**Kick-off: hand-launched electric surveillance sailplane**

Coastal rescue and wildfire services want to watch a long stretch of shore or forest without an airfield. They carry the aircraft in a pickup, throw it, and land it on whatever grass or earth is near. We plan 40 a year.

**What it must do**
- Stay up four hours at about 60 km/h, on the 36 V packs their chargers serve.
- Weigh 11 kg at take-off. The camera mount must take 1.5 kg.
- Fly as slowly as 50 km/h for launch and landing, and stay sound at 120 km/h in a descent.
- Take a 3 g pull, and a full pull on the elevator at 90 km/h.
- Land with no runway or gear to set up. Camera and propeller must come through unharmed.
- Keep control for at least eight minutes if the main battery drops out.

**Size and handling**
- Rigged span under 5.5 m. Every packed piece fits a case 1.6 m long inside.
- Two people rig it in five minutes.
- It works in showers, salt air and strong sun.

**What it must carry**
The customers' camera is a stabilised ball, 84 mm across, 640 g, 12 V. Its flange is 80 mm square with four M3 screws on a 70 mm square, and the ball reaches 108 mm below the flange's top. In use it needs a clear view all round below the aircraft.

**Money and making**
This is a premium product: endurance and safe control come before price. Our shop is a small builder of light plastic and wooden structures. It can't lay up sandwich laminates, and 40 a year won't pay for hard production moulds.

The designer's answer:

## Four hours from one pack

A 36 V, 23 Ah lithium-ion pack holds 828 Wh and weighs 3.0 kg. With a tenth kept in reserve, four hours leave 186 W. Camera, radios, autopilot and servos take about 35 W, so the motor gets about 150 W. At 60 percent overall efficiency and 16.7 m/s that overcomes 5.4 N of drag. Drag therefore decides the layout.

I choose a span of 4.88 m and an area of about 1.1 m². At 12 kg the lift costs about 1.2 N of drag. A 3.5 m wing of the same area would cost (4.88/3.5)² as much, 2.3 N, which is a fifth of the budget lost. Going to the 5.5 m limit would save only 0.25 N and load the root more.

## Cutting it to fit a 1.6 m case

Two half wings would be 2.4 m long. Three equal panels would be 1.63 m, just too long. So there are four panels and a short centre that stays on the pod. The longest is the outer panel, about 1,410 with its plug. The fuselage is 2,240 long and parts at station 1,108 (mm behind the spinner's tip), on a spigot 80 across and 80 long.

The tail is a V at 34 degrees. A low tailplane would strike the grass in a belly landing, and a T-tail hangs its load on top of a fin. The V needs two surfaces and two servos, and both halves come off for packing.

## A camera that must not touch the ground

Lowered, the ball hangs about 59 below the belly. A fixed ball would need legs, which drag in the air and catch in grass. A fixed window would spoil the view. The camera therefore rides on a carriage with 66 of travel, which takes the ball up inside the belly.

A door hinged downward would hang in the airflow and could meet the ground. This one swivels half a turn flat under the belly. A Hall switch must report it open before the lift may run down.

The propeller sits in the nose, 508 across, far below the belly when upright. Its two blades fold back. A magnetic sensor lets the controller park them level first.

## Bending in the wing

At 3 g and 11 kg each half wing lifts about 160 N. The outer panel's share is 79 N, centred 594 beyond the joint.

- **Spar caps, 7075, 1.2 thick.** Where the root joiner ends, 225 into the panel, the moment is 79 N × 1.32 m + 58 N × 0.36 m = 125 N m. Over 25.5 between the caps and 32 mm² that is 153 MPa.
- **Centre joiner, 12 × 21.5.** It is a wedge, so a straight bar gives the 4 degrees of dihedral. The root moment is 158 N m. Stress is about 190 MPa at its slotted middle, and under 300 MPa on the net section at the first tapped hole. The peak at that hole's edge may be twice as high, which is over yield. It must be worked out before release, and the hole moved outward if the figure stands.
- **Outer joiner, 6 × 16.** 47 N m over 256 mm³ is 184 MPa.

All compare with a yield of about 500. The sums leave out the wings' own weight, which relieves the root by more than the extra mass reported in the check adds. Another tight place is the 7075 collar at the root socket's mouth. I estimate a local peak of 480 MPa at a corner relief. Only 4 percent under yield, an estimate doesn't show that it holds: the peak needs a proper analysis, and the relief a larger radius than 1.6 if the figure stands. That edge is also inspected after the first proof load.

## Twist at 120 km/h

With 1.25 for a dive and 1.2 in hand, the wing must be free of flutter to 33.3 × 1.5 = 50 m/s. That is a matter of stiffness in twist.

We can't make sandwich skins. Plain ASA 1.0 thick gives a shear stiffness of only 0.85 GPa × 1.0 = 0.85 kN/mm. I line 0.5 of ASA with 0.35 of glass cloth and epoxy at ±45 degrees, which gives 0.5 × 0.85 + 0.35 × 8.4 = 3.4 kN/mm within the same 1.0. Lining, webs and nose strip make each panel a closed tube. I estimate flutter at 69 m/s, still to be tested. Plywood stringers keep the flats from buckling.

## A slim boom

The elevator's pull at 90 km/h gives 383 Pa × 0.117 m² × 0.9 = 40 N. The ASA shell alone is soft where it is slim. A 6061 tube, 32 × 0.5, runs inside it and is about five times as stiff as the shell at station 1,900. Taking the whole load over 972, it sees 38.9 N m / 384 mm³ = 101 MPa.

## Shaping for forty a year

- **Shells and skins** are vacuum-formed ASA, which stands sun. Hollow moulds are cheap and give a true outside, but the part must come out, so pod, boom and wings are made in halves with a slight draft.
- **Complex fittings** are sintered nylon, which needs no tool. Closed boxes get holes to let the powder out.
- **Most ribs, the battery floor and the stringers** are laser-cut plywood that slots together.
- **Control surfaces** are routed foam faced with glass cloth, on aramid strip hinges that also seal the gap.

## What each drive must give

- **Propeller.** A geared 36 mm motor gives 2.4 N m at 6,000 rpm, 1,500 W. With half of that useful, a 12 kg aircraft climbs at over 5 m/s. The pack, sagged to 30 V, gives about 60 A for this and 5 A for the rest; it is rated 72. A finned sleeve cools the motor, and the controller cuts back at 100 °C, so full power is for launch.
- **Flaps.** Twice the dynamic pressure at 50 km/h, at mid-chord, gives 236 Pa × 0.077 m² × 0.04 m = 0.73 N m. The linkage gears up as the flap goes down: 0.65 × 1.7 = 1.1 N m, rated.
- **Inner ailerons.** Full travel at 120 km/h, with an assumed hinge-moment coefficient of 0.25, asks 681 Pa × 0.038 m² × 0.069 m × 0.25 = 0.45 N m. That is above the rated 0.31 and below the peak 0.84, so it is for short inputs only.
- **Outer ailerons and ruddervators.** By the same sum they need about 0.2 N m each, and they have 0.22 and 0.55 rated.
- **Camera lift.** 1.5 kg and the carriage weigh about 16 N and hang 76 from the screw, so the guides press with 16 × 76 / 48 = 25 N at top and bottom. With their friction the screw needs under 30 N, and it gives 52 N rated. In a 3 g pull it would need up to 90 N, so the camera is raised and lowered in level flight only.

Servos, motor, gimbal, radios and autopilot are bought.

## Wires that part with the wings

Looms end in keyed plugs at each joint. Their sockets float 0.5, more than the pins' play, so pins and joiners carry the load. The wings and the tail have separate supply rails. A 12.6 Wh backup battery feeds everything but the motor. With the servos working harder than in cruise that is 59 W, and 0.8 × 12.6 Wh / 59 W is ten minutes.

## Building, rigging and repair

Each wing panel is built up on its lined lower skin and closed by the upper one. Wing and tail servos come out on screwed covers. In the pod, frames and camera bay are bonded into the lower shell before the upper one goes on. Motor, battery and boards go in from above. The guide rods draw out upward to free the carriage.

In the field at most twelve screws lock boom, tail, panels and hatch.

## Check against the brief

- **Take-off mass 11 kg: missed.** Wings 4.65, pod 1.25, boom and tail 1.15, drive 0.63, batteries 3.1, electronics 0.4, lift and door 0.29, camera 0.64: 12.1 kg. With the full 1.5 kg payload it is 13. This is the price of aluminium and formed sheet. Before release, either at least 1.1 kg must come out, most of it from the wings and by methods our shop doesn't have, or the buyer must accept 12.1 kg, and 13 with the full payload. The model still shows the 12.1 kg aircraft, with none of that mass taken out.
- **Four hours: to be tested, and tight.** It needs a glide ratio of 22 with the camera out, and 24 with the full payload. The drag of all parts has still to be added up against the 5.4 N.
- **36 V packs: met.**
- **1.5 kg on the mount: met** for raising and lowering in level flight, 52 N against 30. Holding it at 3 g is to be tested.
- **50 km/h: to be tested.** It needs a lift coefficient of 0.91 at 12.1 kg, and 0.98 at 13.
- **Hand launch: not shown.** How fast 12.1 kg can be thrown, and whether the motor's thrust makes up the rest, must be worked out before any trial.
- **120 km/h: to be tested** for twist and vibration.
- **3 g and elevator pull: to be proof-loaded;** the collar and the centre joiner's first tapped hole are the weak spots.
- **Span: met,** 4.88 m. **Packed length: met,** 1.41 m.
- **Rigging in five minutes: to be tested.**
- **Landing: to be tested.** Camera and blades stow, but the plain ASA belly suits grass and earth, not stones.
- **Eight minutes of control: met on paper,** ten.
- **Showers, salt and sun: to be tested.** A coaming, gasket and drains deal with water. The camera bay is open in flight, and ASA shells may ripple in strong sun. The yoke and panel latches are bare 7075 and must be anodised against salt.
- **Camera fit: met,** with four M3 inserts on a 70 mm square, a well 124 across for the 84 ball, and 11 between stowed ball and door. **Clear view all round: met only from about 15 degrees below level.** Nearer level, the camera looks ahead through the turning propeller. For such a look the autopilot must be set to stop the motor at the operator's command; the controller parks the blades level, and they fold back. At a glide ratio of 22 that costs 16.7 / 22 = 0.76 m of height a second, which the motor then has to win back. This setting is still to be made, and flown before delivery; the buyer has yet to say whether a look in the glide will do.
- **Cost: not costed.** Forty a year needs no hard moulds.

design.py (build123d, millimetres) builds the pieces and their assembly, and ends with product, the parts list, where each made piece names the folder of its shop programs. Its other words: bodies: what moves as one, the first standing still; joins: how the copies of a body hold; joints: a tree, each at 0 in the pose drawn; stops: copies that meet at the end of a range; loops: pins that close a linkage; couples: gears, screws, belts and cables; cables: drawn only; order: each copy with the way it comes from, and how far; show: about six seconds of the product at work; stands: false if it is held, hung or bolted down; yearly: how many are made in a year; spec: the ratings, loads, sizes and flows of such a product; drives: what moves each axis; tools: tool points with their payload; balances: it walks, flies, swims or balances; unit: two parts of one bought reducer or screw. Part 1 of 5:

FILE: design.py
"""Hand-launched electric surveillance sailplane: 4.88 m span, V tail, folding propeller, retracting camera."""
import math
from bisect import bisect
from functools import cache
from itertools import pairwise

from build123d import *


# A station is a distance behind the spinner's tip: x = -station. The thrust line is z = 0 in the fuselage's pieces.
# The wing's skins are lined with glass and epoxy, which makes each panel a tube that is stiff in twist
LENGTH = 2240
THRUST_HEIGHT = 210  # above the lower blade's tip
BOND = 0.18  # glue line to the inside of a shell
SEAM = 0.09  # half the glue line between two trimmed edges
PLAY = 0.2  # a side, in printed sockets
LEAD_IN = 0.6
DRAFT = 0.04  # lean of a shell's wall at its rim

# Fuselage. Rows: station, half width, height, depth, fullness above and below (0.55 is an ellipse).
HULL = [(48, 28.5, 28.5, 28.5, 0.55, 0.55), (100, 43, 50, 42.5, 0.58, 0.62), (200, 66, 83, 55, 0.65, 0.78), (300, 83, 103, 60.5, 0.71, 0.87),
        (400, 93, 110, 63, 0.73, 0.91), (500, 96, 108, 63, 0.74, 0.93), (600, 95, 102, 61.5, 0.74, 0.94), (700, 91, 96, 58, 0.73, 0.95),
        (820, 84, 88.5, 53, 0.71, 0.95), (950, 72, 81, 48.5, 0.68, 0.92), (1108, 57, 71.5, 44.5, 0.65, 0.84), (1300, 44, 57.5, 40, 0.62, 0.74),
        (1500, 34, 42, 35, 0.59, 0.66), (1700, 27, 30, 30, 0.57, 0.6), (1900, 21.5, 22, 24, 0.55, 0.56), (2050, 18.5, 18.5, 19.5, 0.55, 0.55),
        (2240, 15.5, 15.5, 15.5, 0.55, 0.55)]
NOSE, BOOM_JOINT, BOOM_END = 48, 1108, 2236
POD_WALL, BOOM_WALL, HATCH_WALL = 1.4, 1.2, 1.2
DECK = 50  # the sill of the hatch and the saddle of the wing
HATCH_FRONT, CENTRE_FRONT, CENTRE_REAR = 150, 505, 880
BATTERY_OPENING, OPENING_TAPER = (181, 484, 96), (50, 85)  # from, to, width; length and front width of its taper
COAMING = (2, 7, 3.5, 1.2)  # wall, height, width and thickness of its foot
GASKET, GASKET_SEAT = (1, 6, 1.5), 1  # its edges from the opening and its thickness, and its rebate in the wing centre
AVIONICS_OPENING = (531, 760, 96)
BAY_OPENING = (723, 868, 114)
OPENING_R = 10
INLET, INLET_FLOOR, INLET_SLOPE, INLET_LAP = (60, 108, 34), 33, 3, 8  # cooling air enters on top of the nose, over a floor that sheds rain forward
OUTLETS, OUTLET_SLOT = (957, 1007), 8  # it leaves downward, above the open door
SUMP, DRAIN_D, LIMBER = 450, 2, 5  # water runs through limber holes in the frames to the belly's lowest place
DRAINS = [(129, 0), (SUMP, 0), (887, 20), (1032, 0)]  # station and y
KEELSON_Y, HALVING = 15, -51  # the ribs that back the belly, and z of their joint
NOSE_FRAME, FRONT_FRAME, REAR_FRAME, AFT_FRAME, CRADLE = 175, 515, 722, 950, 300  # stations
BOOM_FORMERS = (1420, 1740)
FRAME_WEB, FRAME_RIM, FRAME_DEPTH, PLY = 2, 10, 13, 3
LONGERON = (70, 1020, 7, 7)  # from, to, width at each end
STRINGER = (1145, 1995, 4.5, 2)
DECK_RAIL = (530, 945, 12, 12)
BOOM_TUBE, BOOM_TUBE_D, BOOM_TUBE_WALL, TUBE_SEAT = (1110, 2045), 32, 0.5, 32.2  # stations
RAIL_HEIGHT = 4
FLOOR = -44  # underside of the battery floor and the avionics tray
FLOOR_THICK, TRAY_THICK, BATTEN, PILOT = 4, 2, (14, 76, 6), 1.7
WING_BOLTS = [(-s, y) for s in (FRONT_FRAME + 6, REAR_FRAME - 6) for y in (62, -62)]
BOLT_WELL, WELL_WEB = (14, 10), 2  # a wing bolt's well, outside and inside, and the web that ties it to the root's wall
HATCH_SCREWS = (163, 495)  # stations
SCREW_SEAT = DECK + 4
BATTERY, STRAPS = (195, 78, 98), (235, 350)  # 40 cells in staggered rows
BATTERY_STOP, STOP_TAB, BATTERY_PAD, PAD_ROOM = (66, 12, 4), (12, 18), 6, 4.5  # width, height, thickness; a tab's width and y; the foam free and squeezed
BATTERY_FRONT = BATTERY_OPENING[0] + PAD_ROOM
BATTERY_END, UPPER_STOP = BATTERY_FRONT + BATTERY[0], 34
STOP_FACES = ((BATTERY_FRONT - PAD_ROOM, -1), (BATTERY_END + PAD_ROOM, 1))  # station, and the side on which the stop lies
BACKUP_AT, BACKUP, BACKUP_STRAP = (286, -52), (72, 20, 36), 16  # station and y; it is strapped to the floor beside the pack
STRAP, STRAP_SLOT = (25, 1.5), 4
BOARD, BOARD_AT, BOARD_Z = (120, 90, 1.6), 642, -37
BOARD_HOLES = [(x, y) for x in (-55, 55) for y in (-40, 40)]
SOCKETS = {"supply": (48, -27), "backup": (39, -38.5), "autopilot": (54, 4), "receiver": (54, 22), "radio": (43, 31), "left wing": (-19, 39), "right wing": (-19, -39),
           "tail": (-54, 25), "switches": (-54, 9), "lift": (-54, -9), "door": (-54, -25), "camera": (20, -40), "arming": (31, 30)}  # on the power board
RADIO_AT, BOX_SIZE, BOX_EARS, EAR_THICK = (443, 28), (62, 38, 15), 35, 3.5
AUTOPILOT_AT, AUTOPILOT = 556, (44, 70, 22)
GNSS_AT, GNSS, ARMING_AT, RECEIVER_AT, RECEIVER, PAD = 552, (36, 36, 12), 598, 497, (22, 40, 10), 2
CONTROLLER_AT, CONTROLLER = (295, 52), (70, 16, 30)  # station, y and size
MODULE, XT90, XT90_GRIP = (62, 16, 36), (20, 10, 8), 18  # between the radios, with its socket facing the hatch

# Boom joint and antennas.
SPIGOT_R, SPIGOT_Z, SPIGOT_LENGTH, SPIGOT_WALL, SPIGOT_PLAY, BOOM_LOCK = 40, 13, 80, 1.6, 0.15, 1082
ANTENNA_AT, ANTENNA_Y, ANTENNA_SEAT, ANTENNA_LEAN, ANTENNA_D, ANTENNA_LENGTH = 1085, 38, 52, 7, 13, 90
JACK_D, JACK_FLAT, JACK_BODY, JACK_BARREL, JACK_NUT, JACK_SHELF = 6.35, 2.7, 8, 14, 2, (-5.3, -2.3)  # SMA; the shelf's faces under the seat

# Wing. A panel's origin lies on its hinge line, at its root and flat underside; x runs forward, y outward.
HINGE, ROOT_Y, DIHEDRAL, KINK = 710, 100, 4, 3.5
# Rows: distance along the wing from the centre line, stations of leading and trailing edge.
PLANFORM = [(100, 515, 793), (500, 521, 793), (800, 526.5, 791), (1053, 532, 786.5), (1405, 542, 777), (1806, 559, 758.5), (2008, 571.5, 746.5),
            (2158, 585.5, 735.5), (2260, 598.5, 726), (2363, 619, 712), (2415, 638, 703), (2445, 657, 696), (2457, 674, 691)]
NOSE_Z, SKIN, EDGE = 4.8, 1.0, 1.0  # height of the leading edge, skin with its laminate, trailing edge
# The laminate is two plies of 200 g/m2 glass twill at +45 and -45 degrees to the span, wetted with epoxy and cured under vacuum.
# It is bonded all over to the sanded inside of the ASA sheet, by toughened epoxy filled with microballoons.
SKIN_SHEET, LAMINATE = 0.5, 0.35
FACE, LINING = (0, SKIN_SHEET), (SKIN - LAMINATE, SKIN)  # depths under the wing's outside between which the ASA and the laminate lie
BED = SKIN + BOND
# Pairs hold at the panel's root and end. The crest is flat from front to rear, over the spar caps
INNER = dict(start=ROOT_Y, length=953, thick=(30, 26), front=(124, 116), rear=(94, 100), cap=1.2, web=3, flange=3, ribs=(300, 520, 720))
OUTER = dict(start=1053, length=1105, thick=(26, 15), front=(116, 96), rear=(100, 90), cap=0.8, web=2, flange=0, ribs=(200, 420, 600, 820, 970))
PANELS = {"inner": INNER, "outer": OUTER}
FLANGE, RIB_SPIGOT, WEB, REAR_SPAR_X, HINGE_GAP, BOX_WALL = 2, 10, 2, 8, 0.5, 1.2
RIB_BRIDGE, SLOT_PLAY = 4, 0.3  # what is left of a rib over the spar's web, and the room for glue where two sheets cross
STRINGERS, STRINGER_THICK, STRINGER_CHORD, STRINGER_PITCH = (31, 69), 1.5, 3.5, 45  # x; no flat of skin is wider than 37
NOSE_STRIP, NOSE_LAP, NOSE_BACK = 0.5, 10, 3  # its wall, its least depth behind the leading edge, and where it leaves the skins
NOSE_PLAY = 0.05  # more glue under it, where the lower skin bends sharply
TIP_ROWS = [(0, 15), (50, 14), (100, 12.7), (150, 11), (195, 9.3), (230, 7.7), (257, 6.2), (278, 4.6), (291, 3.2), (299, 2)]  # y, thickness
TIP_RISE, TIP_WALL = 23, 1
LENS_Y, LENS_X, LAMP_Y = (205, 258), 66, 220
JOINER_X, JOINER_WIDE, JOINER_Z, JOINER_DEEP, JOINER_ARM = 80, 12, 5, 21.5, 225
COLLAR_X, COLLAR_THICK, COLLAR_PLAY, COLLAR_RELIEF, COLLAR_WINDOW = (69, 123.5), 10, 0.1, 1.6, (105.5, 29, 17)  # the window's x, length and height
LOCK_Y, LOCK_SEAT, LOCK_HOLE = (160, 212), 2.8, 11  # the left panel has the first only
OUTER_JOINER_X, OUTER_JOINER_WIDE, OUTER_JOINER_DEEP, OUTER_JOINER_ARM = 84, 6, 16, 120
LATCH_X, LATCH_Y, LATCH_Z, LATCH, LATCH_SEAT, LATCH_HOLE = 138, 9, 7, (10, 32, 5), 4, 7.5
PIN_D, PIN_LENGTH, ROOT_PINS, JOINT_PIN = 5, 30, [(165, 11), (22, 11)], (22, 8.5)  # x, z
PLUG, PLUG_AT, TAIL_PLUG, PLUG_FLOAT = (23, 8, 12), (49, 11), (8, 4, 8), 0.5
PITOT_Y, PITOT_Z, PITOT_D, PITOT_TIP, PITOT_LENGTH = 813, 13, 6, 217, 116
TAPE = (24, 0.3)  # the aramid hinge
FACING = 0.25  # glass cloth at 45 degrees on both faces of each control surface; the epoxy that bonds it to the core also wets it out

# Servos: the output is the origin, its axis y
SERVO_X, SERVO_Y, SERVO_THICK = (-7, 23), (-40, -6), 10
SERVO_LUGS, LUG_THICK, LUG_RAILS = [(8, -43), (18, -3)], 2, [(2, 17), (10, 23)]
ARM_Y, HORN_THICK, HORN_FOOT, PIN, PIN_HOLE = 20, 2, (22, 8), 2, 2.03
COVER_THICK, COVER_R = 1.8, 3
# Bays: the cover's middle in x and size, its screws, the servo's axis from the cover's middle and outer face,
# and the servo's thickness, rated and peak N m, and degrees a second.
WING_BAY = dict(x=61, size=(54, 60), screws=(22, 26), axis=(-1, 9), arm=8, rod=32, thick=SERVO_THICK, torque=(0.35, 0.95), speed=500)
FLAP_BAY = dict(WING_BAY, axis=(-1, 9.5), arm=10, thick=15, torque=(0.65, 1.8), speed=400)
TAIL_BAY = dict(WING_BAY, x=55.5, size=(38, 76), screws=(14.5, 34), axis=(-9.5, 7), arm=14, rod=22)  # in the upper skin
CLEVIS = (11, 20)  # pin to barrel, pin to end
# Surfaces: panel, ends, middle of the servo cover, horn radius and lean, arm's angle from upright, travel (trailing edge up is plus),
# and the least and greatest gearing of the linkage within that travel. The flap's is greatest fully down, where the air presses hardest.
SURFACES = {"flap": dict(panel="inner", ends=(1.5, 951), bay=399, horn=(12, 35), arm=20, travel=(-60, 5), gearing=(0.94, 1.7)),
            "inner aileron": dict(panel="outer", ends=(1, 556), bay=283, horn=(10, 20), arm=0, travel=(-15, 25), gearing=(0.88, 1.25)),
            "outer aileron": dict(panel="outer", ends=(558, 1103.5), bay=711, horn=(6.8, 23), arm=180, travel=(-15, 25), gearing=(0.64, 0.87))}

# V tail. A half's origin lies on its middle plane, at its root and hinge station.
TAIL_HINGE, TAIL_ROOT, TAIL_DIHEDRAL = 2173, 19, 34
TAIL_PLANFORM = [(0, 2047, 2223), (190, 2055.5, 2218.5), (290, 2062, 2216), (390, 2071.5, 2211.5), (480, 2085, 2205), (530, 2097, 2200),
                 (560, 2110, 2195.5), (580, 2124, 2192), (595, 2142, 2189), (603, 2160, 2187)]
TAIL_LENGTH, TAIL_SKIN, TAIL_HALF, TAIL_TAPER, TAIL_KNEE, TAIL_SLOPE, TAIL_FRONT = 480, 0.9, 8, 0.005, 36, 0.09, (93, 62)
TAIL_TIP_ROWS = (480, 505, 530, 550, 568, 583, 595, 603)
TAIL_SPAR, TAIL_REAR_SPAR_X, TAIL_RIB, TAIL_BAY_Y, TAIL_HORN, TAIL_TRAVEL, TAIL_BEVEL = 5, 2, 310, 105, 22, 25, 30
TAIL_GEARING = (1.58, 2.1)
HORN_CONE, HORN_TIP = [(4, -13.5, 9, 11), (11.5, -8.5, 6.5, 7), (18.5, -3.8, 3, 2)], 3.5  # z, x, half length and half width; the blade above its pin
FAIRING, FAIRING_WALL, ARM_SLOT = (33, 91, 12), 1, (34.5, 66, 6.4)  # x of mouth and point, and radius; from, to and width of the way for the arm
TAIL_JOINERS, TAIL_JOINER_THICK, TAIL_JOINER_DEEP, TAIL_JOINER_ARM, TAIL_JOINER_FOOT = (63, 25), 6, 7, 50, -5
TAIL_STRINGER_X, TAIL_KEY, KEY_PIN, KEY_OUT = 33.5, (35.5, 4), (3, 10), 4  # the key's x and z, its size, and how far it stands out
TONGUE_X, TONGUE, TAIL_LOCK_Y, TAIL_LOCK_SEAT, TAIL_PLUG_X = 46, (9, 13, 4), 7.5, 4.5, 77
MOUNT_FRONT, MOUNT_SPIGOT = 2030, 25

WELL, WELL_R, COLLAR_R, MOUTH = 815, 62, 70, -56.5
DOOR_PIVOT, DOOR_THICK, DOOR_HUB, DOOR_TOP, DOOR_DRAIN = 902, 4, 12, -57, 100
DOOR_SERVO_Z, END_FLOAT, DOOR_RING, DOOR_BUSH, DOOR_WASHER = -45.5, 1, (9, 16), 15, (6.5, 1.5)  # the ring's bore and length, the washer's size
BUSH_SEAT, DOOR_SCREW_Z, SQUEEZE = DOOR_TOP + 1.05, DOOR_TOP - 2.3, 0.2
DOOR_ARM, ARM_THICK, STUB_D = [(0, 9.5), (-18, 13), (-88, 6)], 3, 8.95  # x and radius of its hub, shoulder and tip
DOOR_HEX, HEX_DEPTH, CHIP_ROOM, DOOR_SCREW_HOLE = 5.2, DOOR_TOP + DOOR_RING[1] - DOOR_SERVO_Z + END_FLOAT, 1.5, 2.8
DOOR_MAGNET, DOOR_MAGNET_AT, DOOR_SWITCH_Z = (8, 3), (-20, 20), -43.4
# The rim round the front of the well. Rows: angle from ahead, radius of its crest, and how far that stands proud of the belly.
RIM, RIM_R = [(0, 82, 4.7), (16, 83.5, 4.5), (32, 86.5, 3.7), (46, 85.5, 3), (59, 81, 2.8), (71, 77, 2), (83, 75, -0.4), (92, 75, -3)], 13
STROKE, CARRIAGE_Z, CARRIAGE_THICK = 66, -2, 3
RODS, ROD_D, ROD_Z, GUIDE_Z, GUIDE_TOP = [(50.5, 45.5), (50.5, -45.5)], 6, (-48, 77), -42, 5  # the carriage's tubes end at the last two
KEEPER, KEEPER_ANGLE = (11, 7, 1.5), -45  # from rod to screw, width, thickness
LEAD_X, LIFT_MOTOR, LIFT_MOTOR_Z, LEAD, NUT_SCREW_Y, CAP_SCREW_Y, SHELF_Z = 76, (16, 36), -44, 1.5, 8, 13, 74
HALL_Y, HALL, MAGNET_Z, SCREW_LENGTH, CARRIAGE_NOSE = 22, (10, 7, 4), -2.5, 89, LEAD_X + 6
CABLE_EYES, CABLE_CLIP = (35, -35), (-22, -30)
CAMERA_EARS, CAMERA_PAD = [(x, y) for x in (-35, 35) for y in (-35, 35)], 2
CAMERA_TOP, BALL_Z, BALL_R, HEAD_WIDE, CAMERA_TILT = CARRIAGE_Z - CAMERA_PAD, -70, 42, 54, 25
WINDOWS = [(9, 6, 26), (-14, 8, 17), (-9, -13, 8)]  # daylight, thermal and pointer: y, z, diameter

# Propeller.
SPINNER_R, SPINNER_LENGTH, SPINNER_POINT, SPINNER_OGIVE = 27.5, 44, 2.5, 100  # the last two are the radii of its point and of its flank
SPINNER_PILOT, SPINNER_SEAT, SPINNER_HOLES, EAR, EAR_R = 19.5, 21, (8, 4.3), 9, 6  # it is centred on two ears of the yoke, and screwed to them
YOKE_CHAMFER, YOKE_WASHER = 2, (12, 1, 4.3)
YOKE_AT, YOKE, BLADE_PIN, BLADE_ROOT, HEEL, PROP_ANGLE = 34, (10, 16, 74), 31, 8, 5.2, -35
CONING, FOLDS = 4, (69.3, 68)  # a blade swings from its heel, ahead of the disc, back onto the nose
BLADE_ROWS = [(8, 10, 7.6, 90), (28, 20, 6, 46), (60, 33, 4.6, 30), (100, 38, 3.6, 22), (145, 34, 2.8, 17), (190, 23, 1.9, 13), (223, 8, 1, 12)]  # from the pin: chord, thickness, pitch angle
BLADE_BOLT, INDEX_MAGNET, INDEX_SENSOR = (22, 15), (4, 2), (5.8, 7)  # the bolt's length and plain shank
SHAFT_D, MOTOR_D, MOTOR_LENGTH, MOTOR_PILOT, MOTOR_CIRCLE, INDEX_CIRCLE, INDEX_HOLE = 8, 36, 100, 14, 25, 41, 6
MOUNT_D, MOUNT_PLATE, MOUNT_PILOT, MOUNT_CIRCLE = 56, 5, (51, 2), 44  # the pilot's diameter and length
MOTOR_AT, NOSE_RING, NOSE_CHEEK = NOSE + MOUNT_PILOT[1], 84, 16
DUCT, DUCT_BORE, SINK_D, SINK_FINS = (80, 140), 53.6, 52, 24  # stations of the duct and of the finned sleeve in it
STEADY_AT, STEADY, STEADY_GROOVE = 134, (51, 2.5), (56.2, 3.2)  # the O-ring that holds the motor's rear

BASE = (Align.CENTER, Align.CENTER, Align.MIN)
HANG = (Align.CENTER, Align.CENTER, Align.MAX)
CUT, KEEP = Mode.SUBTRACT, Mode.INTERSECT


def tan(degrees):
    return math.tan(math.radians(degrees))


def slant(slope):
    return math.degrees(math.atan(slope))


def polar(r, degrees):
    """x, z of a point that leans forward from upright."""
    return r * math.sin(math.radians(degrees)), r * math.cos(math.radians(degrees))


def faired(rows, at):
    """A table's values at a place, on fair curves through its rows."""
    def slope(k, i):
        a, b, c = rows[(m := min(max(k, 1), len(rows) - 2)) - 1:m + 2]
        p, q = (b[i] - a[i]) / (b[0] - a[0]), (c[i] - b[i]) / (c[0] - b[0])
        return p + (q - p) * (2 * rows[k][0] - a[0] - b[0]) / (c[0] - a[0])

    k = min(max(bisect([r[0] for r in rows], at) - 1, 0), len(rows) - 2)
    h = rows[k + 1][0] - rows[k][0]
    t = (at - rows[k][0]) / h
    return [(1 - t) ** 2 * ((1 + 2 * t) * rows[k][i] + t * h * slope(k, i)) + t * t * ((3 - 2 * t) * rows[k + 1][i] + (t - 1) * h * slope(k + 1, i))
            for i in range(1, len(rows[0]))]


def steps(a, b, most):
    count = math.ceil(abs(b - a) / most)
    return [a + (b - a) * k / count for k in range(count + 1)]


def quarter(run, inset):
    """The parallel inside a cubic that rises from a rim (u, 0) to a crown (0, v)."""
    p = [Vector(q) for q in run]
    a, b = p[0] - Vector(inset, 0), p[3] - Vector(0, inset)
    way = p[3] + p[2] - p[1] - p[0]
    inward = Vector(-way.Y, way.X).normalized()
    f = 1 + inset * (1 + (inward.X + inward.Y) / 2) / (3 / 8 * (p[1] - p[0] + p[2] - p[3]).dot(inward))
    return [(q.X, q.Y) for q in (a, a + (p[1] - p[0]) * f, b + (p[2] - p[3]) * f, b)]


def back(runs):
    return [run[::-1] for run in runs[::-1]]


def between(run, a, b):
    """The part of a Bezier curve from parameter a to b."""
    def pole(shares):
        p = [Vector(q) for q in run]
        for t in shares:
            p = [u + (v - u) * t for u, v in pairwise(p)]
        return tuple(p[0])

    return [pole([a] * (len(run) - 1 - k) + [b] * k) for k in range(len(run))]


def passing(run, x):
    """The parameter at which a curve that runs aft passes x."""
    return bisect(range(10000), -x, key=lambda k: -between(run, k / 10000, 0)[0][0]) / 10000


def outline(runs):
    """A closed wire of lines and Bezier curves; straight lines close the gaps between them."""
    edges = []
    for run, after in zip(runs, runs[1:] + runs[:1]):
        if len(run) > 1:
            edges.append(Edge.make_bezier(*run) if len(run) > 2 else Edge.make_line(*run))
        if math.dist(run[-1], after[0]) > 1e-6:
            edges.append(Edge.make_line(run[-1], after[0]))
    return Wire(edges)


def flat(runs, u, v):
    """The face inside a section, laid into XY by two of its coordinates."""
    face = Face(outline([[(p[u], p[v], 0) for p in run] for run in runs]))
    return face if face.normal_at().Z > 0 else -face


def shell(section, places, side, wall):
    """One half of a skin: section(place, side, inset) lofted with its wall."""
    return Solid.make_loft([outline(section(p, side, 0) + back(section(p, side, wall))) for p in places])


def whole(section, places, inset=0):
    return Solid.make_loft([outline(section(p, 1, inset) + back(section(p, -1, inset))) for p in places])


def block(xs, ys, zs):
    return Solid.make_box(*(abs(b - a) for a, b in (xs, ys, zs)), Plane((min(xs), min(ys), min(zs))))


def post(at, way, d, length):
    return Solid.make_cylinder(d / 2, length, Plane(at, z_dir=way))


def bore(at, way, d, length):
    """A hole with its lead-in."""
    return post(at, way, d, length) + Solid.make_cone(d / 2 + LEAD_IN, d / 2, LEAD_IN, Plane(at, z_dir=way))


def pocket(at, way, wide, high, length):
    """A square socket along y with its lead-in; at is the middle of its mouth."""
    x, y, z = at
    rims = [Wire.make_polygon([(x + u * (wide / 2 + flare), y + way * depth, z + v * (high / 2 + flare)) for u, v in ((-1, -1), (1, -1), (1, 1), (-1, 1))])
            for depth, flare in ((0, LEAD_IN), (LEAD_IN, 0), (length, 0))]
    return Solid.make_loft(rims, ruled=True)


def across(y):
    """A sketch plane across the span: its x is x, its y is z, and it extrudes inward."""
    return Plane.XZ.offset(-y)


def station(s):
    """A sketch plane across the fuselage: its x is y, its y is z, and it extrudes forward."""
    return Plane.YZ.offset(-s)


def plate(face, thick):
    """A piece of sheet about its middle plane."""
    with BuildPart() as part:
        extrude(face, amount=thick / 2, both=True)
    return part.part


def other_hand(part):
    with BuildPart() as twin:
        add(mirror(part, Plane.XZ, mode=Mode.PRIVATE))
    return twin.part


# ---------------------------------------------------------------- wing

def aerofoil(y, side, inset, nose, tail, front, rear, thick, height, end, rise=0):
    """One side of a flat-bottomed glider section, from the leading edge back to x = end."""
    reach, high = nose - front, (thick - height if side > 0 else height) - SEAM
    full, blunt = (0.48, 0.58) if side > 0 else (0.8, 0.76)
    curve = quarter([(reach, 0), (reach - DRAFT * full * high, full * high), (blunt * reach, high), (0, high)], inset)
    runs = [[(front + u, y, rise + height + side * (SEAM + v)) for u, v in curve]]
    if side < 0:
        return runs + [[(front, y, rise + inset), (end, y, rise + inset)]]
    top, third, u = rise + thick - inset, (rear - end) / 3, (rear - end) / (rear - tail)
    fall = thick - min(EDGE, thick / 3)
    z, slope = top - fall * u * u * (4 - u) / 3, fall * u * (8 - 3 * u) / 3 / (rear - tail)
    return runs + [[(front, y, top), (rear, y, top)], [(rear, y, top), (rear - third, y, top), (end + third, y, z + slope * third), (end, y, z)]]


def along(panel, size, y):
    root, end = PANELS[panel][size]
    return root + (end - root) * y / PANELS[panel]["length"]


def edges_at(panel, y):
    return [HINGE - s for s in faired(PLANFORM, PANELS[panel]["start"] + y)]


def wing_section(panel, end=HINGE_GAP):
    return lambda y, side, inset: aerofoil(y, side, inset, *edges_at(panel, y), *(along(panel, n, y) for n in ("front", "rear", "thick")), NOSE_Z, end)


def height_at(panel, x, y):
    return wing_section(panel, x)(y, 1, 0)[-1][-1][2]


def web_x(panel, y):
    return (along(panel, "front", y) + along(panel, "rear", y)) / 2


def span_of(panel):
    """Where the skins and spars of a panel begin and end."""
    return FLANGE + SEAM, PANELS[panel]["length"] - PANELS[panel]["flange"] - SEAM


def skin_rows(panel):
    return steps(*span_of(panel), 160)


def bay_of(name):
    return {"flap": FLAP_BAY, "ruddervator": TAIL_BAY}.get(name, WING_BAY)


def bays_of(panel):
    return [s["bay"] for s in SURFACES.values() if s["panel"] == panel]


def skin_holes(panel, hand):
    """x, y and diameter of the holes for the lock screws."""
    if panel == "outer":
        return [(LATCH_X, LATCH_Y, LATCH_HOLE)]
    return [(JOINER_X, y, LOCK_HOLE) for y in LOCK_Y[:2 if hand < 0 else 1]] + [(LATCH_X, INNER["length"] - LATCH_Y, LATCH_HOLE)]


def layer_section(panel, layer):
    return lambda y, side, inset: wing_section(panel)(y, side, layer[0] + inset)


def skin_layer(panel, side, layer):
    """The ASA face of a skin, or its lining. Both run from the leading edge over the rear spar to the hinge."""
    return shell(layer_section(panel, layer), skin_rows(panel), side, layer[1] - layer[0])


@cache
def upper_skin(panel, layer=FACE):
    with BuildPart() as part:
        add(skin_layer(panel, 1, layer))
    return part.part


@cache
def lower_skin(panel, hand, layer=FACE):
    with BuildPart() as part:
        add(skin_layer(panel, -1, layer))
        with BuildSketch(Plane.XY.offset(-1)):
            with Locations(*[(WING_BAY["x"], y) for y in bays_of(panel)]):
                RectangleRounded(*WING_BAY["size"], COVER_R)
            for x, y, d in skin_holes(panel, hand):
                with Locations((x, y)):
                    Circle(d / 2)
        extrude(amount=4, mode=CUT)
    return part.part


def probed_skin(layer):
    """The left inner upper skin has a hole for the pitot probe."""
    with BuildPart() as part:
        add(upper_skin("inner", layer))
        add(post((PITOT_TIP, PITOT_Y, PITOT_Z), (-1, 0, 0), PITOT_D + 0.2, 70), mode=CUT)
    return part.part


def make_left_inner_upper_skin():
    return probed_skin(FACE)


def make_right_inner_upper_skin():
    return other_hand(upper_skin("inner"))


def make_left_inner_lower_skin():
    return lower_skin("inner", 1)


def make_right_inner_lower_skin():
    return other_hand(lower_skin("inner", -1))


def make_left_outer_upper_skin():
    return upper_skin("outer")


def make_right_outer_upper_skin():
    return other_hand(upper_skin("outer"))


def make_left_outer_lower_skin():
    return lower_skin("outer", 1)


def make_right_outer_lower_skin():
    return other_hand(lower_skin("outer", 1))


def make_left_inner_upper_laminate():
    return probed_skin(LINING)


def make_right_inner_upper_laminate():
    return other_hand(upper_skin("inner", LINING))


def make_left_inner_lower_laminate():
    return lower_skin("inner", 1, LINING)


def make_right_inner_lower_laminate():
    return other_hand(lower_skin("inner", -1, LINING))


def make_left_outer_upper_laminate():
    return upper_skin("outer", LINING)


def make_right_outer_upper_laminate():
    return other_hand(upper_skin("outer", LINING))


def make_left_outer_lower_laminate():
    return lower_skin("outer", 1, LINING)


def make_right_outer_lower_laminate():
    return other_hand(lower_skin("outer", 1, LINING))


def spar_cap(panel):
    a, b = span_of(panel)
    with BuildSketch() as plan:
        Polygon(*[(along(panel, size, y), y) for size, y in (("rear", a), ("front", a), ("front", b), ("rear", b))], align=None)
    return plate(plan.sketch, PANELS[panel]["cap"])


@cache
def make_inner_spar_cap():
    return spar_cap("inner")


@cache
def make_outer_spar_cap():
    return spar_cap("outer")


def between_caps(panel, y):
    return BED + PANELS[panel]["cap"], along(panel, "thick", y) - BED - PANELS[panel]["cap"]


def web_span(panel):
    """Between the spigots of the end ribs."""
    return span_of(panel)[0] + RIB_SPIGOT + SEAM, span_of(panel)[1] - RIB_SPIGOT - 3 * SEAM


def spar_web(panel):
    """x runs along the span. Each rib straddles it in a shallow notch with a round root."""
    (a, b), wide = web_span(panel), PLY + SLOT_PLAY
    with BuildSketch() as side:
        Polygon(*[(y, between_caps(panel, y)[k]) for y, k in ((a, 0), (b, 0), (b, 1), (a, 1))], align=None)
        with Locations(*[(y, between_caps(panel, y)[1]) for y in PANELS[panel]["ribs"]]):
            SlotCenterToCenter(2 * (RIB_BRIDGE + SLOT_PLAY), wide, rotation=90, mode=CUT)
        if panel == "inner":
            with Locations((PITOT_Y, PITOT_Z)):
                Circle(PITOT_D / 2 + 0.1, mode=CUT)
    return plate(side.sketch, PANELS[panel]["web"])


@cache
def make_inner_spar_web():
    return spar_web("inner")


@cache
def make_outer_spar_web():
    return spar_web("outer")


def rear_spar(panel, a, b):
    top = [(y, height_at(panel, REAR_SPAR_X, y) - BED) for y in steps(b, a, 100)]
    with BuildSketch() as side:
        with BuildLine():
            Spline(*top)
            Polyline(top[-1], (a, BED), (b, BED), top[0])
        make_face()
        for y in bays_of(panel):
            with Locations((y + ARM_Y, 4.2)):  # way for the push rod
                RectangleRounded(9, 12 if panel == "inner" else 20, 1, align=(Align.CENTER, Align.MIN), mode=CUT)
    return plate(side.sketch, WEB)


@cache
def make_inner_rear_spar():
    return rear_spar("inner", *span_of("inner"))


@cache
def make_outer_rear_spar():
    return rear_spar("outer", span_of("outer")[0], SURFACES["outer aileron"]["bay"] + ARM_Y - 5)


@cache
def make_tip_rear_spar():
    return rear_spar("outer", SURFACES["outer aileron"]["bay"] + ARM_Y + 5, span_of("outer")[1])


def stringer_top(panel, x, y):
    return height_at(panel, x - STRINGER_THICK / 2, y) - BED


def stringer_gaps(panel, x):
    """From, to and height of each way under a stringer: the rear one spans the push rods, the front one the servos."""
    rows, reach = [(name, row["bay"]) for name, row in SURFACES.items() if row["panel"] == panel], WING_BAY["size"][1] / 2 + 4.5
    if x == STRINGERS[0]:
        return [(y + ARM_Y - 4.5, y + ARM_Y + 4.5, stringer_top(panel, x, y + ARM_Y) - 2.3) for _, y in rows]
    return [(y - reach, y + reach, bay_of(name)["axis"][1] + bay_of(name)["thick"] / 2 + 0.5) for name, y in rows]


def stringer_windows(panel, x):
    """From and to of each lightening hole; the looms cross in them."""
    (a, b), ribs = web_span(panel), PANELS[panel]["ribs"]
    solid = sorted([(a, a + 2), (b - 2, b), *((y - 3, y + 3) for y in ribs), *((u - 2, v + 2) for u, v, _ in stringer_gaps(panel, x))])
    return [(u + 2.5, v - 2.5) for (_, start), (end, _) in pairwise(solid) for u, v in pairwise(steps(start, end, STRINGER_PITCH))]


@cache
def make_stringer(panel, number):
    """It stands between both skins and keeps them from buckling under load or in the sun. x runs along the span."""
    x, (a, b) = STRINGERS[number], web_span(panel)
    top = [(y, stringer_top(panel, x, y)) for y in steps(b, a, 100)]
    with BuildSketch() as side:
        with BuildLine():
            Spline(*top)
            Polyline(top[-1], (a, BED), (b, BED), top[0])
        make_face()
        for y in PANELS[panel]["ribs"]:
            with Locations((y, (BED + stringer_top(panel, x, y)) / 2)):
                Rectangle(PLY + SLOT_PLAY, 20, align=(Align.CENTER, Align.MIN), mode=CUT)
        for u, v, z in stringer_gaps(panel, x):
            with Locations(((u + v) / 2, 0)):
                RectangleRounded(v - u, 2 * z, 1, mode=CUT)
        for u, v in stringer_windows(panel, x):
            high = stringer_top(panel, x, v) - BED - 2 * STRINGER_CHORD
            if high > 3:
                with Locations(((u + v) / 2, BED + STRINGER_CHORD + high / 2)):
                    RectangleRounded(v - u, high, min(4, 0.4 * high), mode=CUT)
    return plate(side.sketch, STRINGER_THICK)


def strip_ends(panel):
    return (TAIL_SPAN[0] + 0.5, TAIL_SPAN[1] - 0.5) if panel == "tail" else (web_span(panel)[0] + 1, web_span(panel)[1] - 1)


def skin_section(panel):
    return tail_section if panel == "tail" else wing_section(panel)


def strip_x(panel, y):
    """The straight line on which a nose strip is trimmed."""
    (a, root), (b, end) = ((at, skin_section(panel)(at, 1, 0)[0][0][0] - NOSE_LAP) for at in strip_ends(panel))
    return root + (end - root) * (y - a) / (b - a)


def strip_place(panel):
    """A nose strip's y axis lies on that line."""
    return Pos(strip_x(panel, 0), 0, 0) * Rot(0, 0, slant(strip_x(panel, 0) - strip_x(panel, 1)))


def strip_section(panel, y, inset, past=0):
    """In the strip's frame: along the upper skin, round a blunt nose, and back along the lower skin."""
    legs = []
    for side in (1, -1):
        bed = TAIL_BED if panel == "tail" else BED + NOSE_PLAY * (side < 0)
        curve = skin_section(panel)(y, side, bed + inset)[0]
        tip = curve[0][0]
        leg = between(curve, passing(curve, tip - NOSE_BACK + inset), passing(curve, strip_x(panel, y) - past))
        start, way = Vector(leg[0]), Vector(leg[0]) - Vector(leg[1])
        legs.append((leg, tuple(start + way * (tip - start.X) / way.X)))
    (upper, above), (lower, below) = legs
    return [[tuple(spot(strip_place(panel).inverse(), *p)) for p in run] for run in (upper[::-1], [upper[0], above, below, lower[0]], lower)]


def strip_rows(panel):
    return steps(strip_ends(panel)[0] - 3, strip_ends(panel)[1] + 3, 80)


@cache
def nose_strip(panel):
    """A channel bonded inside the leading edge: both skins lap onto it."""
    with BuildPart() as part:
        add(Solid.make_loft([outline(strip_section(panel, y, 0) + back(strip_section(panel, y, NOSE_STRIP))) for y in strip_rows(panel)]))
        add(block((-5, 50), (strip_ends(panel)[0] + 1, strip_ends(panel)[1]), (-20, 40)), mode=KEEP)
    return part.part


def pitot_way():
    """The probe's tip and heading in the nose strip's frame."""
    place = strip_place("inner").inverse()
    return spot(place, PITOT_TIP, PITOT_Y, PITOT_Z), heading(place, -1, 0, 0)


def make_left_inner_nose_strip():
    with BuildPart() as part:
        add(nose_strip("inner"))
        add(post(*pitot_way(), PITOT_D + 0.2, 70), mode=CUT)
    return part.part


def make_right_inner_nose_strip():
    return other_hand(nose_strip("inner"))


def make_left_outer_nose_strip():
    return nose_strip("outer")


def make_right_outer_nose_strip():
    return other_hand(nose_strip("outer"))


def rib_face(panel, y):
    """The room between the skins at y, less the spar caps."""
    section = wing_section(panel, REAR_SPAR_X + WEB + SEAM)
    low, high = between_caps(panel, y)
    wide = along(panel, "front", y) - along(panel, "rear", y) + 0.6
    with BuildSketch() as face:
        add(flat(section(y, 1, BED) + back(section(y, -1, BED)), 0, 2))
        with Locations((web_x(panel, y), 0)):
            Rectangle(wide, 2 * (low + SEAM), mode=CUT)
        with Locations((web_x(panel, y), high - SEAM)):
            Rectangle(wide, 20, align=(Align.CENTER, Align.MIN), mode=CUT)
    return face.sketch


def rib_windows(panel, y, margin):
    """Lightening holes before and behind the spar; the loom runs through the rear one."""
    front, rear = along(panel, "front", y) + 4, along(panel, "rear", y) - 1.5
    nose, low = front + 0.45 * (edges_at(panel, y)[0] - front), BED + margin
    with BuildSketch() as face:
        Polygon((26, low), (rear, low), *[(x, height_at(panel, x, y) - low) for x in (rear, 60, 26)], align=None)
        if nose - front > 15:
            Polygon((front, low), (nose, low + 0.5), (nose, 0.88 * along(panel, "thick", y) - low), (front, along(panel, "thick", y) - low), align=None)
    return face.sketch


@cache
def make_rib(panel, number):
    y = PANELS[panel]["ribs"][number]
    with BuildSketch() as face:
        add(rib_face(panel, y + PLY / 2))
        with BuildSketch(mode=CUT):
            add(rib_windows(panel, y, 3.5 if y < 800 else 2.8))
            with Locations(*[(x, 0) for x in STRINGERS]):
                Rectangle(10.2, 80, mode=CUT)
        with Locations((web_x(panel, y), 0)):
            Rectangle(PANELS[panel]["web"] + SLOT_PLAY, 2 * (between_caps(panel, y)[1] - RIB_BRIDGE), mode=CUT)
        for x in STRINGERS:
            with Locations((x, 0)):
                Rectangle(STRINGER_THICK + SLOT_PLAY, BED + stringer_top(panel, x, y) + SLOT_PLAY, mode=CUT)
        with Locations((strip_x(panel, y + PLY / 2) - 0.5, 0)):
            Rectangle(40, 80, align=(Align.MIN, Align.CENTER), mode=CUT)
    return plate(face.sketch, PLY)


def end_face(panel, y):
    section = wing_section(panel, REAR_SPAR_X)
    return flat(section(y, 1, 0) + back(section(y, -1, 0)), 0, 2)


def end_rib(panel, y, way):
    """The spigot inside the skins from y on."""
    far = max(y, y + way * RIB_SPIGOT)
    with BuildPart() as part:
        with BuildSketch(across(far)):
            add(rib_face(panel, far))
            add(rib_windows(panel, far, 1.4), mode=CUT)
        extrude(amount=RIB_SPIGOT)
    return part.part


def spar_box(panel, ends, rear, cells):
    """A closed box from a joiner's socket to the spar, bonded to web and caps: it carries the joiner's shear, and the twist of its offset.
    cells: from, to and rear of each hollow."""
    def body(a, b, x, wall):
        def rim(y):
            (low, high), front = between_caps(panel, y), web_x(panel, y) - PANELS[panel]["web"] / 2 - SEAM - wall
            return Wire.make_polygon([(u, y, z) for u, z in ((x, low + SEAM + wall), (front, low + SEAM + wall), (front, high - SEAM - wall), (x, high - SEAM - wall))])
        return Solid.make_loft([rim(a), rim(b)], ruled=True)

    start = cells[0][0]
    with BuildPart() as part:
        add(body(*ends, rear, 0))
        for cell in cells:
            add(body(*cell, BOX_WALL), mode=CUT)
        add(post((web_x(panel, start) - 11, start, 13), (0, ends[1] - start, 0), 8, abs(ends[1] - start) + 1), mode=CUT)  # lets the powder out
    return part.part


def outer_box(panel, y, way):
    """The box round one arm of the outer joiner, from the joint at y."""
    half = OUTER_JOINER_WIDE / 2 + PLAY + 1.4
    return spar_box(panel, (y + way * 4, y + way * (OUTER_JOINER_ARM + 2.5)), OUTER_JOINER_X - half,
                    [(y + way * 15, y + way * (OUTER_JOINER_ARM - 2), OUTER_JOINER_X + half)])


def joiner_side(grow):
    """The centre joiner's arm in the inner panel's y and z: it is a wedge, so that a straight bar gives the dihedral."""
    top = JOINER_Z + JOINER_DEEP + grow
    return [(0, JOINER_Z - grow), (JOINER_ARM + grow, JOINER_Z - grow), (JOINER_ARM + grow, top - JOINER_ARM * tan(DIHEDRAL)), (0, top)]


def collar_face(grow):
    """It fills the room between the spar caps, and behind them rises to the upper skin."""
    (rear, front), (low, high), step = COLLAR_X, between_caps("inner", COLLAR_THICK), INNER["rear"][0] - 0.5
    roof = [(x, height_at("inner", x, COLLAR_THICK) - BED + grow) for x in (step - 4, JOINER_X, rear - grow)]
    with BuildSketch() as face:
        Polygon((rear - grow, low + SEAM - grow), (front + grow, low + SEAM - grow), (front + grow, high - SEAM + grow), (step, high - SEAM + grow), *roof, align=None)
    return face.sketch


def collar_mouth(y, flare=0):
    """The collar's opening at y. Its roof follows the joiner's wedge, and its corners are relieved sideways."""
    low, wide, r = JOINER_Z - COLLAR_PLAY, JOINER_WIDE + 2 * PLAY, COLLAR_RELIEF + flare
    high, lowest = (JOINER_Z + JOINER_DEEP - at * tan(DIHEDRAL) + COLLAR_PLAY for at in (y, COLLAR_THICK + 1))
    with BuildSketch() as face:
        with Locations((JOINER_X, (low + high) / 2)):
            Rectangle(wide + 2 * flare, high - low - 2 * COLLAR_RELIEF)
        with Locations((JOINER_X, low + COLLAR_RELIEF)):
            SlotCenterToCenter(wide, 2 * r)
        with Locations((JOINER_X, (high + lowest) / 2 - COLLAR_RELIEF)):
            RectangleRounded(wide + 2 * r, high - lowest + 2 * r, r)
    return face.sketch.face()


def collar_window():
    with BuildSketch() as face:
        with Locations((COLLAR_WINDOW[0], INNER["thick"][0] / 2)):
            RectangleRounded(*COLLAR_WINDOW[1:], 4)
    return face.sketch.face()


@cache
def make_left_root_collar():
    """The joiner bears on it at the socket's mouth."""
    lead = LEAD_IN / 2
    with BuildPart() as part:
        with BuildSketch(across(COLLAR_THICK)):
            add(collar_face(0))
            add(collar_window(), mode=CUT)
        extrude(amount=COLLAR_THICK)
        add(Solid.make_loft([across(y) * collar_mouth(y, flare).outer_wire() for y, flare in ((0, lead), (lead, 0), (COLLAR_THICK, 0))], ruled=True), mode=CUT)
    return part.part


def make_right_root_collar():
    return other_hand(make_left_root_collar())

@cache
def root_rib(locks):
    wall = 1.5
    half = JOINER_WIDE / 2 + PLAY + wall
    cells = [(52, 110), (112, LOCK_Y[0] - 10), (LOCK_Y[0] - 6, JOINER_ARM - 3)]  # the thick wall takes the joiner's load inboard of its tapped hole
    with BuildPart() as part:
        with BuildSketch(across(FLANGE)):
            add(end_face("inner", FLANGE))
        extrude(amount=FLANGE)
        add(end_rib("inner", FLANGE, 1))
        add(spar_box("inner", (FLANGE, JOINER_ARM + 1 + PLAY + wall), JOINER_X - half,
                     [(15, 50, JOINER_X + half), *((a, b, JOINER_X - half + BOX_WALL) for a, b in cells)]))
        with BuildSketch(Plane.YZ.offset(JOINER_X)):
            outer = joiner_side(PLAY + wall)
            Polygon((FLANGE, BED), (outer[1][0] + 1, BED), (outer[2][0] + 1, outer[2][1]), (FLANGE, outer[3][1]), align=None)
        extrude(amount=half, both=True)
        for x, z in ROOT_PINS:
            add(post((x, 1, z), (0, 1, 0), 9, PIN_LENGTH / 2 + 1))
        add(block((PLUG_AT[0] - 13.2, PLUG_AT[0] + 13.2), (1, PLUG[2] + 1.5), (PLUG_AT[1] - 5.7, PLUG_AT[1] + 5.7)))
        with BuildSketch(Plane.YZ.offset(JOINER_X)):
            Polygon(*joiner_side(PLAY), align=None)
        extrude(amount=JOINER_WIDE / 2 + PLAY, both=True, mode=CUT)
        add(block((COLLAR_X[0] - 3, JOINER_X - half + 0.5), (FLANGE, FLANGE + RIB_SPIGOT), (2, JOINER_Z + JOINER_DEEP + 0.5)))  # the collar's pocket
        with BuildSketch(across(COLLAR_THICK + SEAM)):
            add(collar_face(SEAM))
        extrude(amount=COLLAR_THICK + 1, mode=CUT)
        add(block((COLLAR_X[0] - SEAM, COLLAR_X[1] + SEAM), (FLANGE, COLLAR_THICK + SEAM), (20, 40)), mode=CUT)
        for x, z in ROOT_PINS:
            add(bore((x, 0, z), (0, 1, 0), PIN_D + PLAY, PIN_LENGTH / 2), mode=CUT)
        add(plug_seat((PLUG_AT[0], 0, PLUG_AT[1]), 1), mode=CUT)
        for y in LOCK_Y[:locks]:
            add(post((JOINER_X, y, 0), (0, 0, 1), LOCK_HOLE - 1, LOCK_SEAT), mode=CUT)
            add(post((JOINER_X, y, 0), (0, 0, 1), 3.4, JOINER_Z), mode=CUT)
    return part.part


def plug_seat(at, way, size=PLUG):
    """A plug's pocket, with a shoulder and the way for its wires."""
    return pocket(at, way, size[0] + PLAY, size[1] + PLAY, size[2]) + pocket(at, way, size[0] - 3, size[1] - 1, size[2] + 6)


def make_left_root_rib():
    return root_rib(1)


def make_right_root_rib():
    return other_hand(root_rib(2))


KINKED = Pos(0, INNER["length"], 0) * Rot(KINK, 0, 0)  # the outer panel on the inner one


def joint_bosses(way):
    """At the panel joint, in the outer panel's frame: what stands round latch, pin and plug on one side."""
    return [block((LATCH_X - 7, LATCH_X + 7), (way, way * (LATCH[1] / 2 + 2)), (2.9, LATCH_Z + LATCH[2] + 2)),
            post((JOINT_PIN[0], way, JOINT_PIN[1]), (0, way, 0), 9, PIN_LENGTH / 2 + 1.5),
            block((PLUG_AT[0] - 13.2, PLUG_AT[0] + 13.2), (way, way * (PLUG[2] + 1.5)), (PLUG_AT[1] - 5.7, PLUG_AT[1] + 5.7))]


def joint_holes(way):
    return [pocket((LATCH_X, 0, LATCH_Z + LATCH[2] / 2 + PLAY), way, LATCH[0] + 2 * PLAY, LATCH[2] + 2 * PLAY, LATCH[1] / 2 + 0.5),
            post((LATCH_X, way * LATCH_Y, -2), (0, 0, 1), LATCH_HOLE - 0.7, LATCH_SEAT + 2),
            post((LATCH_X, way * LATCH_Y, 0), (0, 0, 1), 3.4, LATCH_Z + 1),
            bore((JOINT_PIN[0], 0, JOINT_PIN[1]), (0, way, 0), PIN_D + (PLAY if way < 0 else 0.3), PIN_LENGTH / 2 + (way > 0)),
            plug_seat((PLUG_AT[0], 0, PLUG_AT[1]), way)]


def outer_socket(y, way):
    """The sleeve for one arm of the outer joiner, and its bore."""
    half, top = OUTER_JOINER_WIDE / 2 + PLAY, JOINER_Z + OUTER_JOINER_DEEP + PLAY
    return (block((OUTER_JOINER_X - half - 1.4, OUTER_JOINER_X + half + 1.4), (y + way * 3, y + way * (OUTER_JOINER_ARM + 2.5)), (BED, top + 1.4)),
            pocket((OUTER_JOINER_X, y, JOINER_Z + OUTER_JOINER_DEEP / 2), way, 2 * half, OUTER_JOINER_DEEP + 2 * PLAY, OUTER_JOINER_ARM + PLAY))


@cache
def make_left_end_rib():
    end, inside = INNER["length"], INNER["length"] - INNER["flange"]
    sleeve, socket = outer_socket(end, -1)
    with BuildPart() as part:
        with BuildSketch(across(end)):
            add(end_face("inner", inside))
        extrude(amount=INNER["flange"])
        add(KINKED * block((-10, 220), (0, 10), (-5, 40)), mode=CUT)  # the mitre
        add([end_rib("inner", inside, -1), outer_box("inner", end, -1)])
        add([sleeve, *(KINKED * boss for boss in joint_bosses(-1))])
        for hole in (socket, *(KINKED * hole for hole in joint_holes(-1))):
            add(hole, mode=CUT)
    return part.part


def make_right_end_rib():
    return other_hand(make_left_end_rib())


@cache
def make_left_joint_rib():
    sleeve, socket = outer_socket(0, 1)
    with BuildPart() as part:
        with BuildSketch(across(FLANGE)):
            add(end_face("outer", FLANGE))
        extrude(amount=FLANGE)
        add([end_rib("outer", FLANGE, 1), outer_box("outer", 0, 1)])
        add([sleeve, *joint_bosses(1)])
        for hole in (socket, *joint_holes(1)):
            add(hole, mode=CUT)
    return part.part


def make_right_joint_rib():
    return other_hand(make_left_joint_rib())


INNER_PLACE = Pos(-HINGE, ROOT_Y, DECK) * Rot(DIHEDRAL, 0, 0)


def spot(place, *point):
    return (place * Pos(*point)).position


def heading(place, *way):
    return spot(place, *way) - place.position


def make_centre_joiner():
    """Flat in XY: x is the aircraft's y, y its z."""
    arm = [(p.Y, p.Z) for p in (spot(INNER_PLACE, 0, y, z) for y, z in joiner_side(0))]
    with BuildSketch() as side:
        Polygon(*[(-y, z) for y, z in arm[2::-1]], *arm[:3], align=None)
        with Locations((0, (arm[0][1] + arm[3][1]) / 2)), GridLocations(84, 0, 2, 1):
            SlotOverall(70, 9.5, mode=CUT)  # the middle carries little shear
    with BuildPart() as part:
        extrude(side.sketch, amount=JOINER_WIDE / 2, both=True)
        for at, way in joiner_threads():
            add(post(at - way, way, 3, 16), mode=CUT)
    return part.part


def joiner_threads():
    """Mouth and direction of the M3 threads for the wing locks."""
    up = polar(1, -DIHEDRAL)
    return [(Vector(hand * p.Y, p.Z, 0), Vector(hand * up[0], up[1], 0))
            for hand, y in ((1, LOCK_Y[0]), (-1, LOCK_Y[0]), (-1, LOCK_Y[1])) for p in [spot(INNER_PLACE, 0, y, JOINER_Z)]]


@cache
def make_outer_joiner():
    """Flat in XY: x is the outer panel's y, y its z."""
    low, high, inward = JOINER_Z, JOINER_Z + OUTER_JOINER_DEEP, Rot(0, 0, -KINK)
    arm = [(OUTER_JOINER_ARM - 2, low), (OUTER_JOINER_ARM, low + 2), (OUTER_JOINER_ARM, high - 2), (OUTER_JOINER_ARM - 2, high)]
    with BuildSketch() as side:
        Polygon((low * tan(KINK / 2), low), *arm, (high * tan(KINK / 2), high), *[tuple(spot(inward, -x, z, 0))[:2] for x, z in arm[::-1]], align=None)
        for x in (50, 92):
            with Locations(Pos(x, (low + high) / 2), inward * Pos(-x, (low + high) / 2)):
                SlotOverall(34, 7, mode=CUT)
    return plate(side.sketch, OUTER_JOINER_WIDE)


@cache
def make_panel_latch():
    with BuildSketch() as plan:
        RectangleRounded(*LATCH[:2], 3)
        with Locations((0, LATCH_Y), (0, -LATCH_Y)):
            Circle(3 / 2, mode=CUT)  # M3
    return plate(plan.sketch, LATCH[2])


def tip_rise(y):
    return TIP_RISE * (y / TIP_ROWS[-1][0]) ** 2


def tip_section(y, side, inset):
    """The tip's origin is the outer panel's end."""
    nose, tail = edges_at("outer", OUTER["length"] + y)
    thick, chord = faired(TIP_ROWS, y)[0], nose - tail
    return aerofoil(y, side, inset, nose, tail, nose - 0.19 * chord, nose - 0.23 * chord, thick, thick * NOSE_Z / TIP_ROWS[0][1], tail + (0.16 * chord if inset else 0), tip_rise(y))


@cache
def tip_body():
    return whole(tip_section, [*steps(0, TIP_ROWS[-4][0], 22), *(y for y, _ in TIP_ROWS[-3:])])


LENS_ROOM = block((LENS_X, 200), LENS_Y, (-10, 60))
LAMP_Z = tip_rise(LAMP_Y) + faired(TIP_ROWS, LAMP_Y)[0] / 2 - 0.2


@cache
def make_left_wing_tip():
    end = OUTER["length"]
    with BuildPart() as part:
        add(tip_body())
        add(whole(tip_section, steps(FLANGE, LENS_Y[0] - 12, 22), TIP_WALL), mode=CUT)
        with BuildSketch(across(0)):
            add(rib_face("outer", end))
        extrude(amount=RIB_SPIGOT)
        with BuildSketch(across(FLANGE + 1)):
            add(rib_windows("outer", end, 1.4))
        extrude(amount=RIB_SPIGOT + 4, mode=CUT)
        add(LENS_ROOM, mode=CUT)
        add(post((LENS_X + 1, LAMP_Y, LAMP_Z), (-1, 0, 0), 4, 7), mode=CUT)
        add(post((LENS_X - 4.5, LAMP_Y + 3, LAMP_Z + 0.3), (0, -1, -0.1), 3.4, 42), mode=CUT)  # the lamp's wires
    return part.part


def make_right_wing_tip():
    return other_hand(make_left_wing_tip())


@cache
def make_left_tip_lens():
    with BuildPart() as part:
        add(tip_body())
        add(block((LENS_X + SEAM, 200), (LENS_Y[0] + SEAM, LENS_Y[1] - SEAM), (-10, 60)), mode=KEEP)
        add(post((LENS_X, LAMP_Y, LAMP_Z), (1, 0, 0), 4, 6), mode=CUT)
    return part.part


def make_right_tip_lens():
    return other_hand(make_left_tip_lens())


# ---------------------------------------------------------------- control surfaces, servos and rods

def surface_top(name, y):
    """Bezier of a surface's top, nose to trailing edge. A wing surface's nose tucks under the upper skin."""
    if name == "ruddervator":
        thick, tail = 2 * tail_half(0, y), TAIL_HINGE - faired(TAIL_PLANFORM, y)[1]
        nose = -HINGE_GAP - (thick - EDGE) * tan(TAIL_BEVEL)
        return [(nose, y, thick), ((nose + tail) / 2, y, 0.58 * thick + EDGE / 2), (tail, y, EDGE)]
    panel = SURFACES[name]["panel"]
    tail, full = edges_at(panel, y)[1], height_at(panel, 0, y)
    thick = 0.9 * (full - SKIN - 0.4)
    return [(-HINGE_GAP, y, thick), (tail * (full - thick) / (full - EDGE) - 2, y, thick), (tail, y, EDGE)]


def surface_cover(name, y, inset=0):
    """What the formed facing lies on: the top and the trailing edge, and a ruddervator's bevelled nose."""
    (nose, _, thick), (middle, _, crown), (tail, _, edge) = surface_top(name, y)
    bevel = [[(-HINGE_GAP - inset, y, z)] for z in (FACING, EDGE)] if name == "ruddervator" else []
    top = [(nose - inset * (1 - tan(TAIL_BEVEL)) * bool(bevel), y, thick - inset), (middle, y, crown - inset), (tail + inset, y, edge - inset)]
    return [*bevel, top, [(tail + inset, y, FACING)]]


def core_section(name, y):
    return [[(-HINGE_GAP, y, FACING)]] * (name != "ruddervator") + surface_cover(name, y, FACING)


def surface_ends(name):
    return (1, TAIL_TIP_ROWS[-1] - 1) if name == "ruddervator" else SURFACES[name]["ends"]


def surface_rows(name):
    return steps(*surface_ends(name), 30 if name == "ruddervator" else 80)


def horn_y(name):
    return (TAIL_BAY_Y if name == "ruddervator" else SURFACES[name]["bay"]) + ARM_Y


def horn_pin(name):
    """x, z of the rod's pin, from the hinge and the surface's flat face."""
    return polar(TAIL_HORN, -slant(TAIL_SLOPE)) if name == "ruddervator" else polar(*SURFACES[name]["horn"])


def horn_notch(grow):
    with BuildSketch() as plan:
        RectangleRounded(2 * (HORN_FOOT[0] + grow), HORN_FOOT[1] + 2 * grow, 3.2 + grow)
    return plan.sketch


@cache
def surface(name):
    """The core, of rigid structural foam of about 150 kg/m3. Its flat face is z = 0."""
    with BuildPart() as part:
        add(Solid.make_loft([outline([[(x, y, z - FACING) for x, _, z in run] for run in core_section(name, y)]) for y in surface_rows(name)]))
        if name != "ruddervator":
            with BuildSketch(Plane.XY.offset(-1)):
                with Locations((0, horn_y(name))):
                    add(horn_notch(SEAM))
            extrude(amount=25, mode=CUT)
    return part.part


@cache
def make_facing(name, hand):
    """It is stretched over a pad of the core's shape, and wraps the trailing edge."""
    with BuildPart() as part:
        add(Solid.make_loft([outline(surface_cover(name, y) + back(surface_cover(name, y, FACING))) for y in surface_rows(name)]))
    return part.part if (hand == "Left") != (name == "ruddervator") else other_hand(part.part)


@cache
def make_flat_facing(name):
    edge = [surface_top(name, y)[-1][:2] for y in surface_rows(name)]
    with BuildSketch() as plan:
        with BuildLine():
            Spline(*edge)
            Polyline(edge[-1], (-HINGE_GAP, edge[-1][1]), (-HINGE_GAP, edge[0][1]), edge[0])
        make_face()
    return plate(plan.sketch, FACING)


def make_left_flap():
    return surface("flap")


def make_right_flap():
    return other_hand(surface("flap"))


def make_left_inner_aileron():
    return surface("inner aileron")


def make_right_inner_aileron():
    return other_hand(surface("inner aileron"))


def make_left_outer_aileron():
    return surface("outer aileron")


def make_right_outer_aileron():
    return other_hand(surface("outer aileron"))


def make_right_ruddervator():
    """The flat face is the upper one, so the right one has y running outward."""
    return surface("ruddervator")


def make_left_ruddervator():
    return other_hand(surface("ruddervator"))


def horn(name):
    """A slice of the core, bonded into its notch and between both facings, with the blade for the clevis."""
    x, z = horn_pin(name)
    top = surface_top(name, horn_y(name))[0][2] - FACING - 0.2
    with BuildPart() as part:
        with BuildSketch(across(0)):
            add(flat(core_section(name, horn_y(name) + HORN_FOOT[1] / 2), 0, 2))
        extrude(amount=HORN_FOOT[1] / 2, both=True)
        with BuildSketch(Plane.XY.offset(-1)):
            add(horn_notch(0))
        extrude(amount=25, mode=KEEP)
        with BuildSketch(across(0)):
            with Locations((x, z)):
                Circle(2.3)
            Polygon((x + 1.5, z - 1.5), (x - 0.8, z + 2), (-HINGE_GAP, min(z + 2, top)), (-1, min(z + 2, top)), (-1, z - 5.5), align=None)
            with Locations((x, z)):
                Circle(PIN_HOLE / 2, mode=CUT)
        extrude(amount=HORN_THICK / 2, both=True)
    return part.part


@cache
def make_flap_horn():
    return horn("flap")


@cache
def make_inner_aileron_horn():
    return horn("inner aileron")


@cache
def make_outer_aileron_horn():
    return horn("outer aileron")
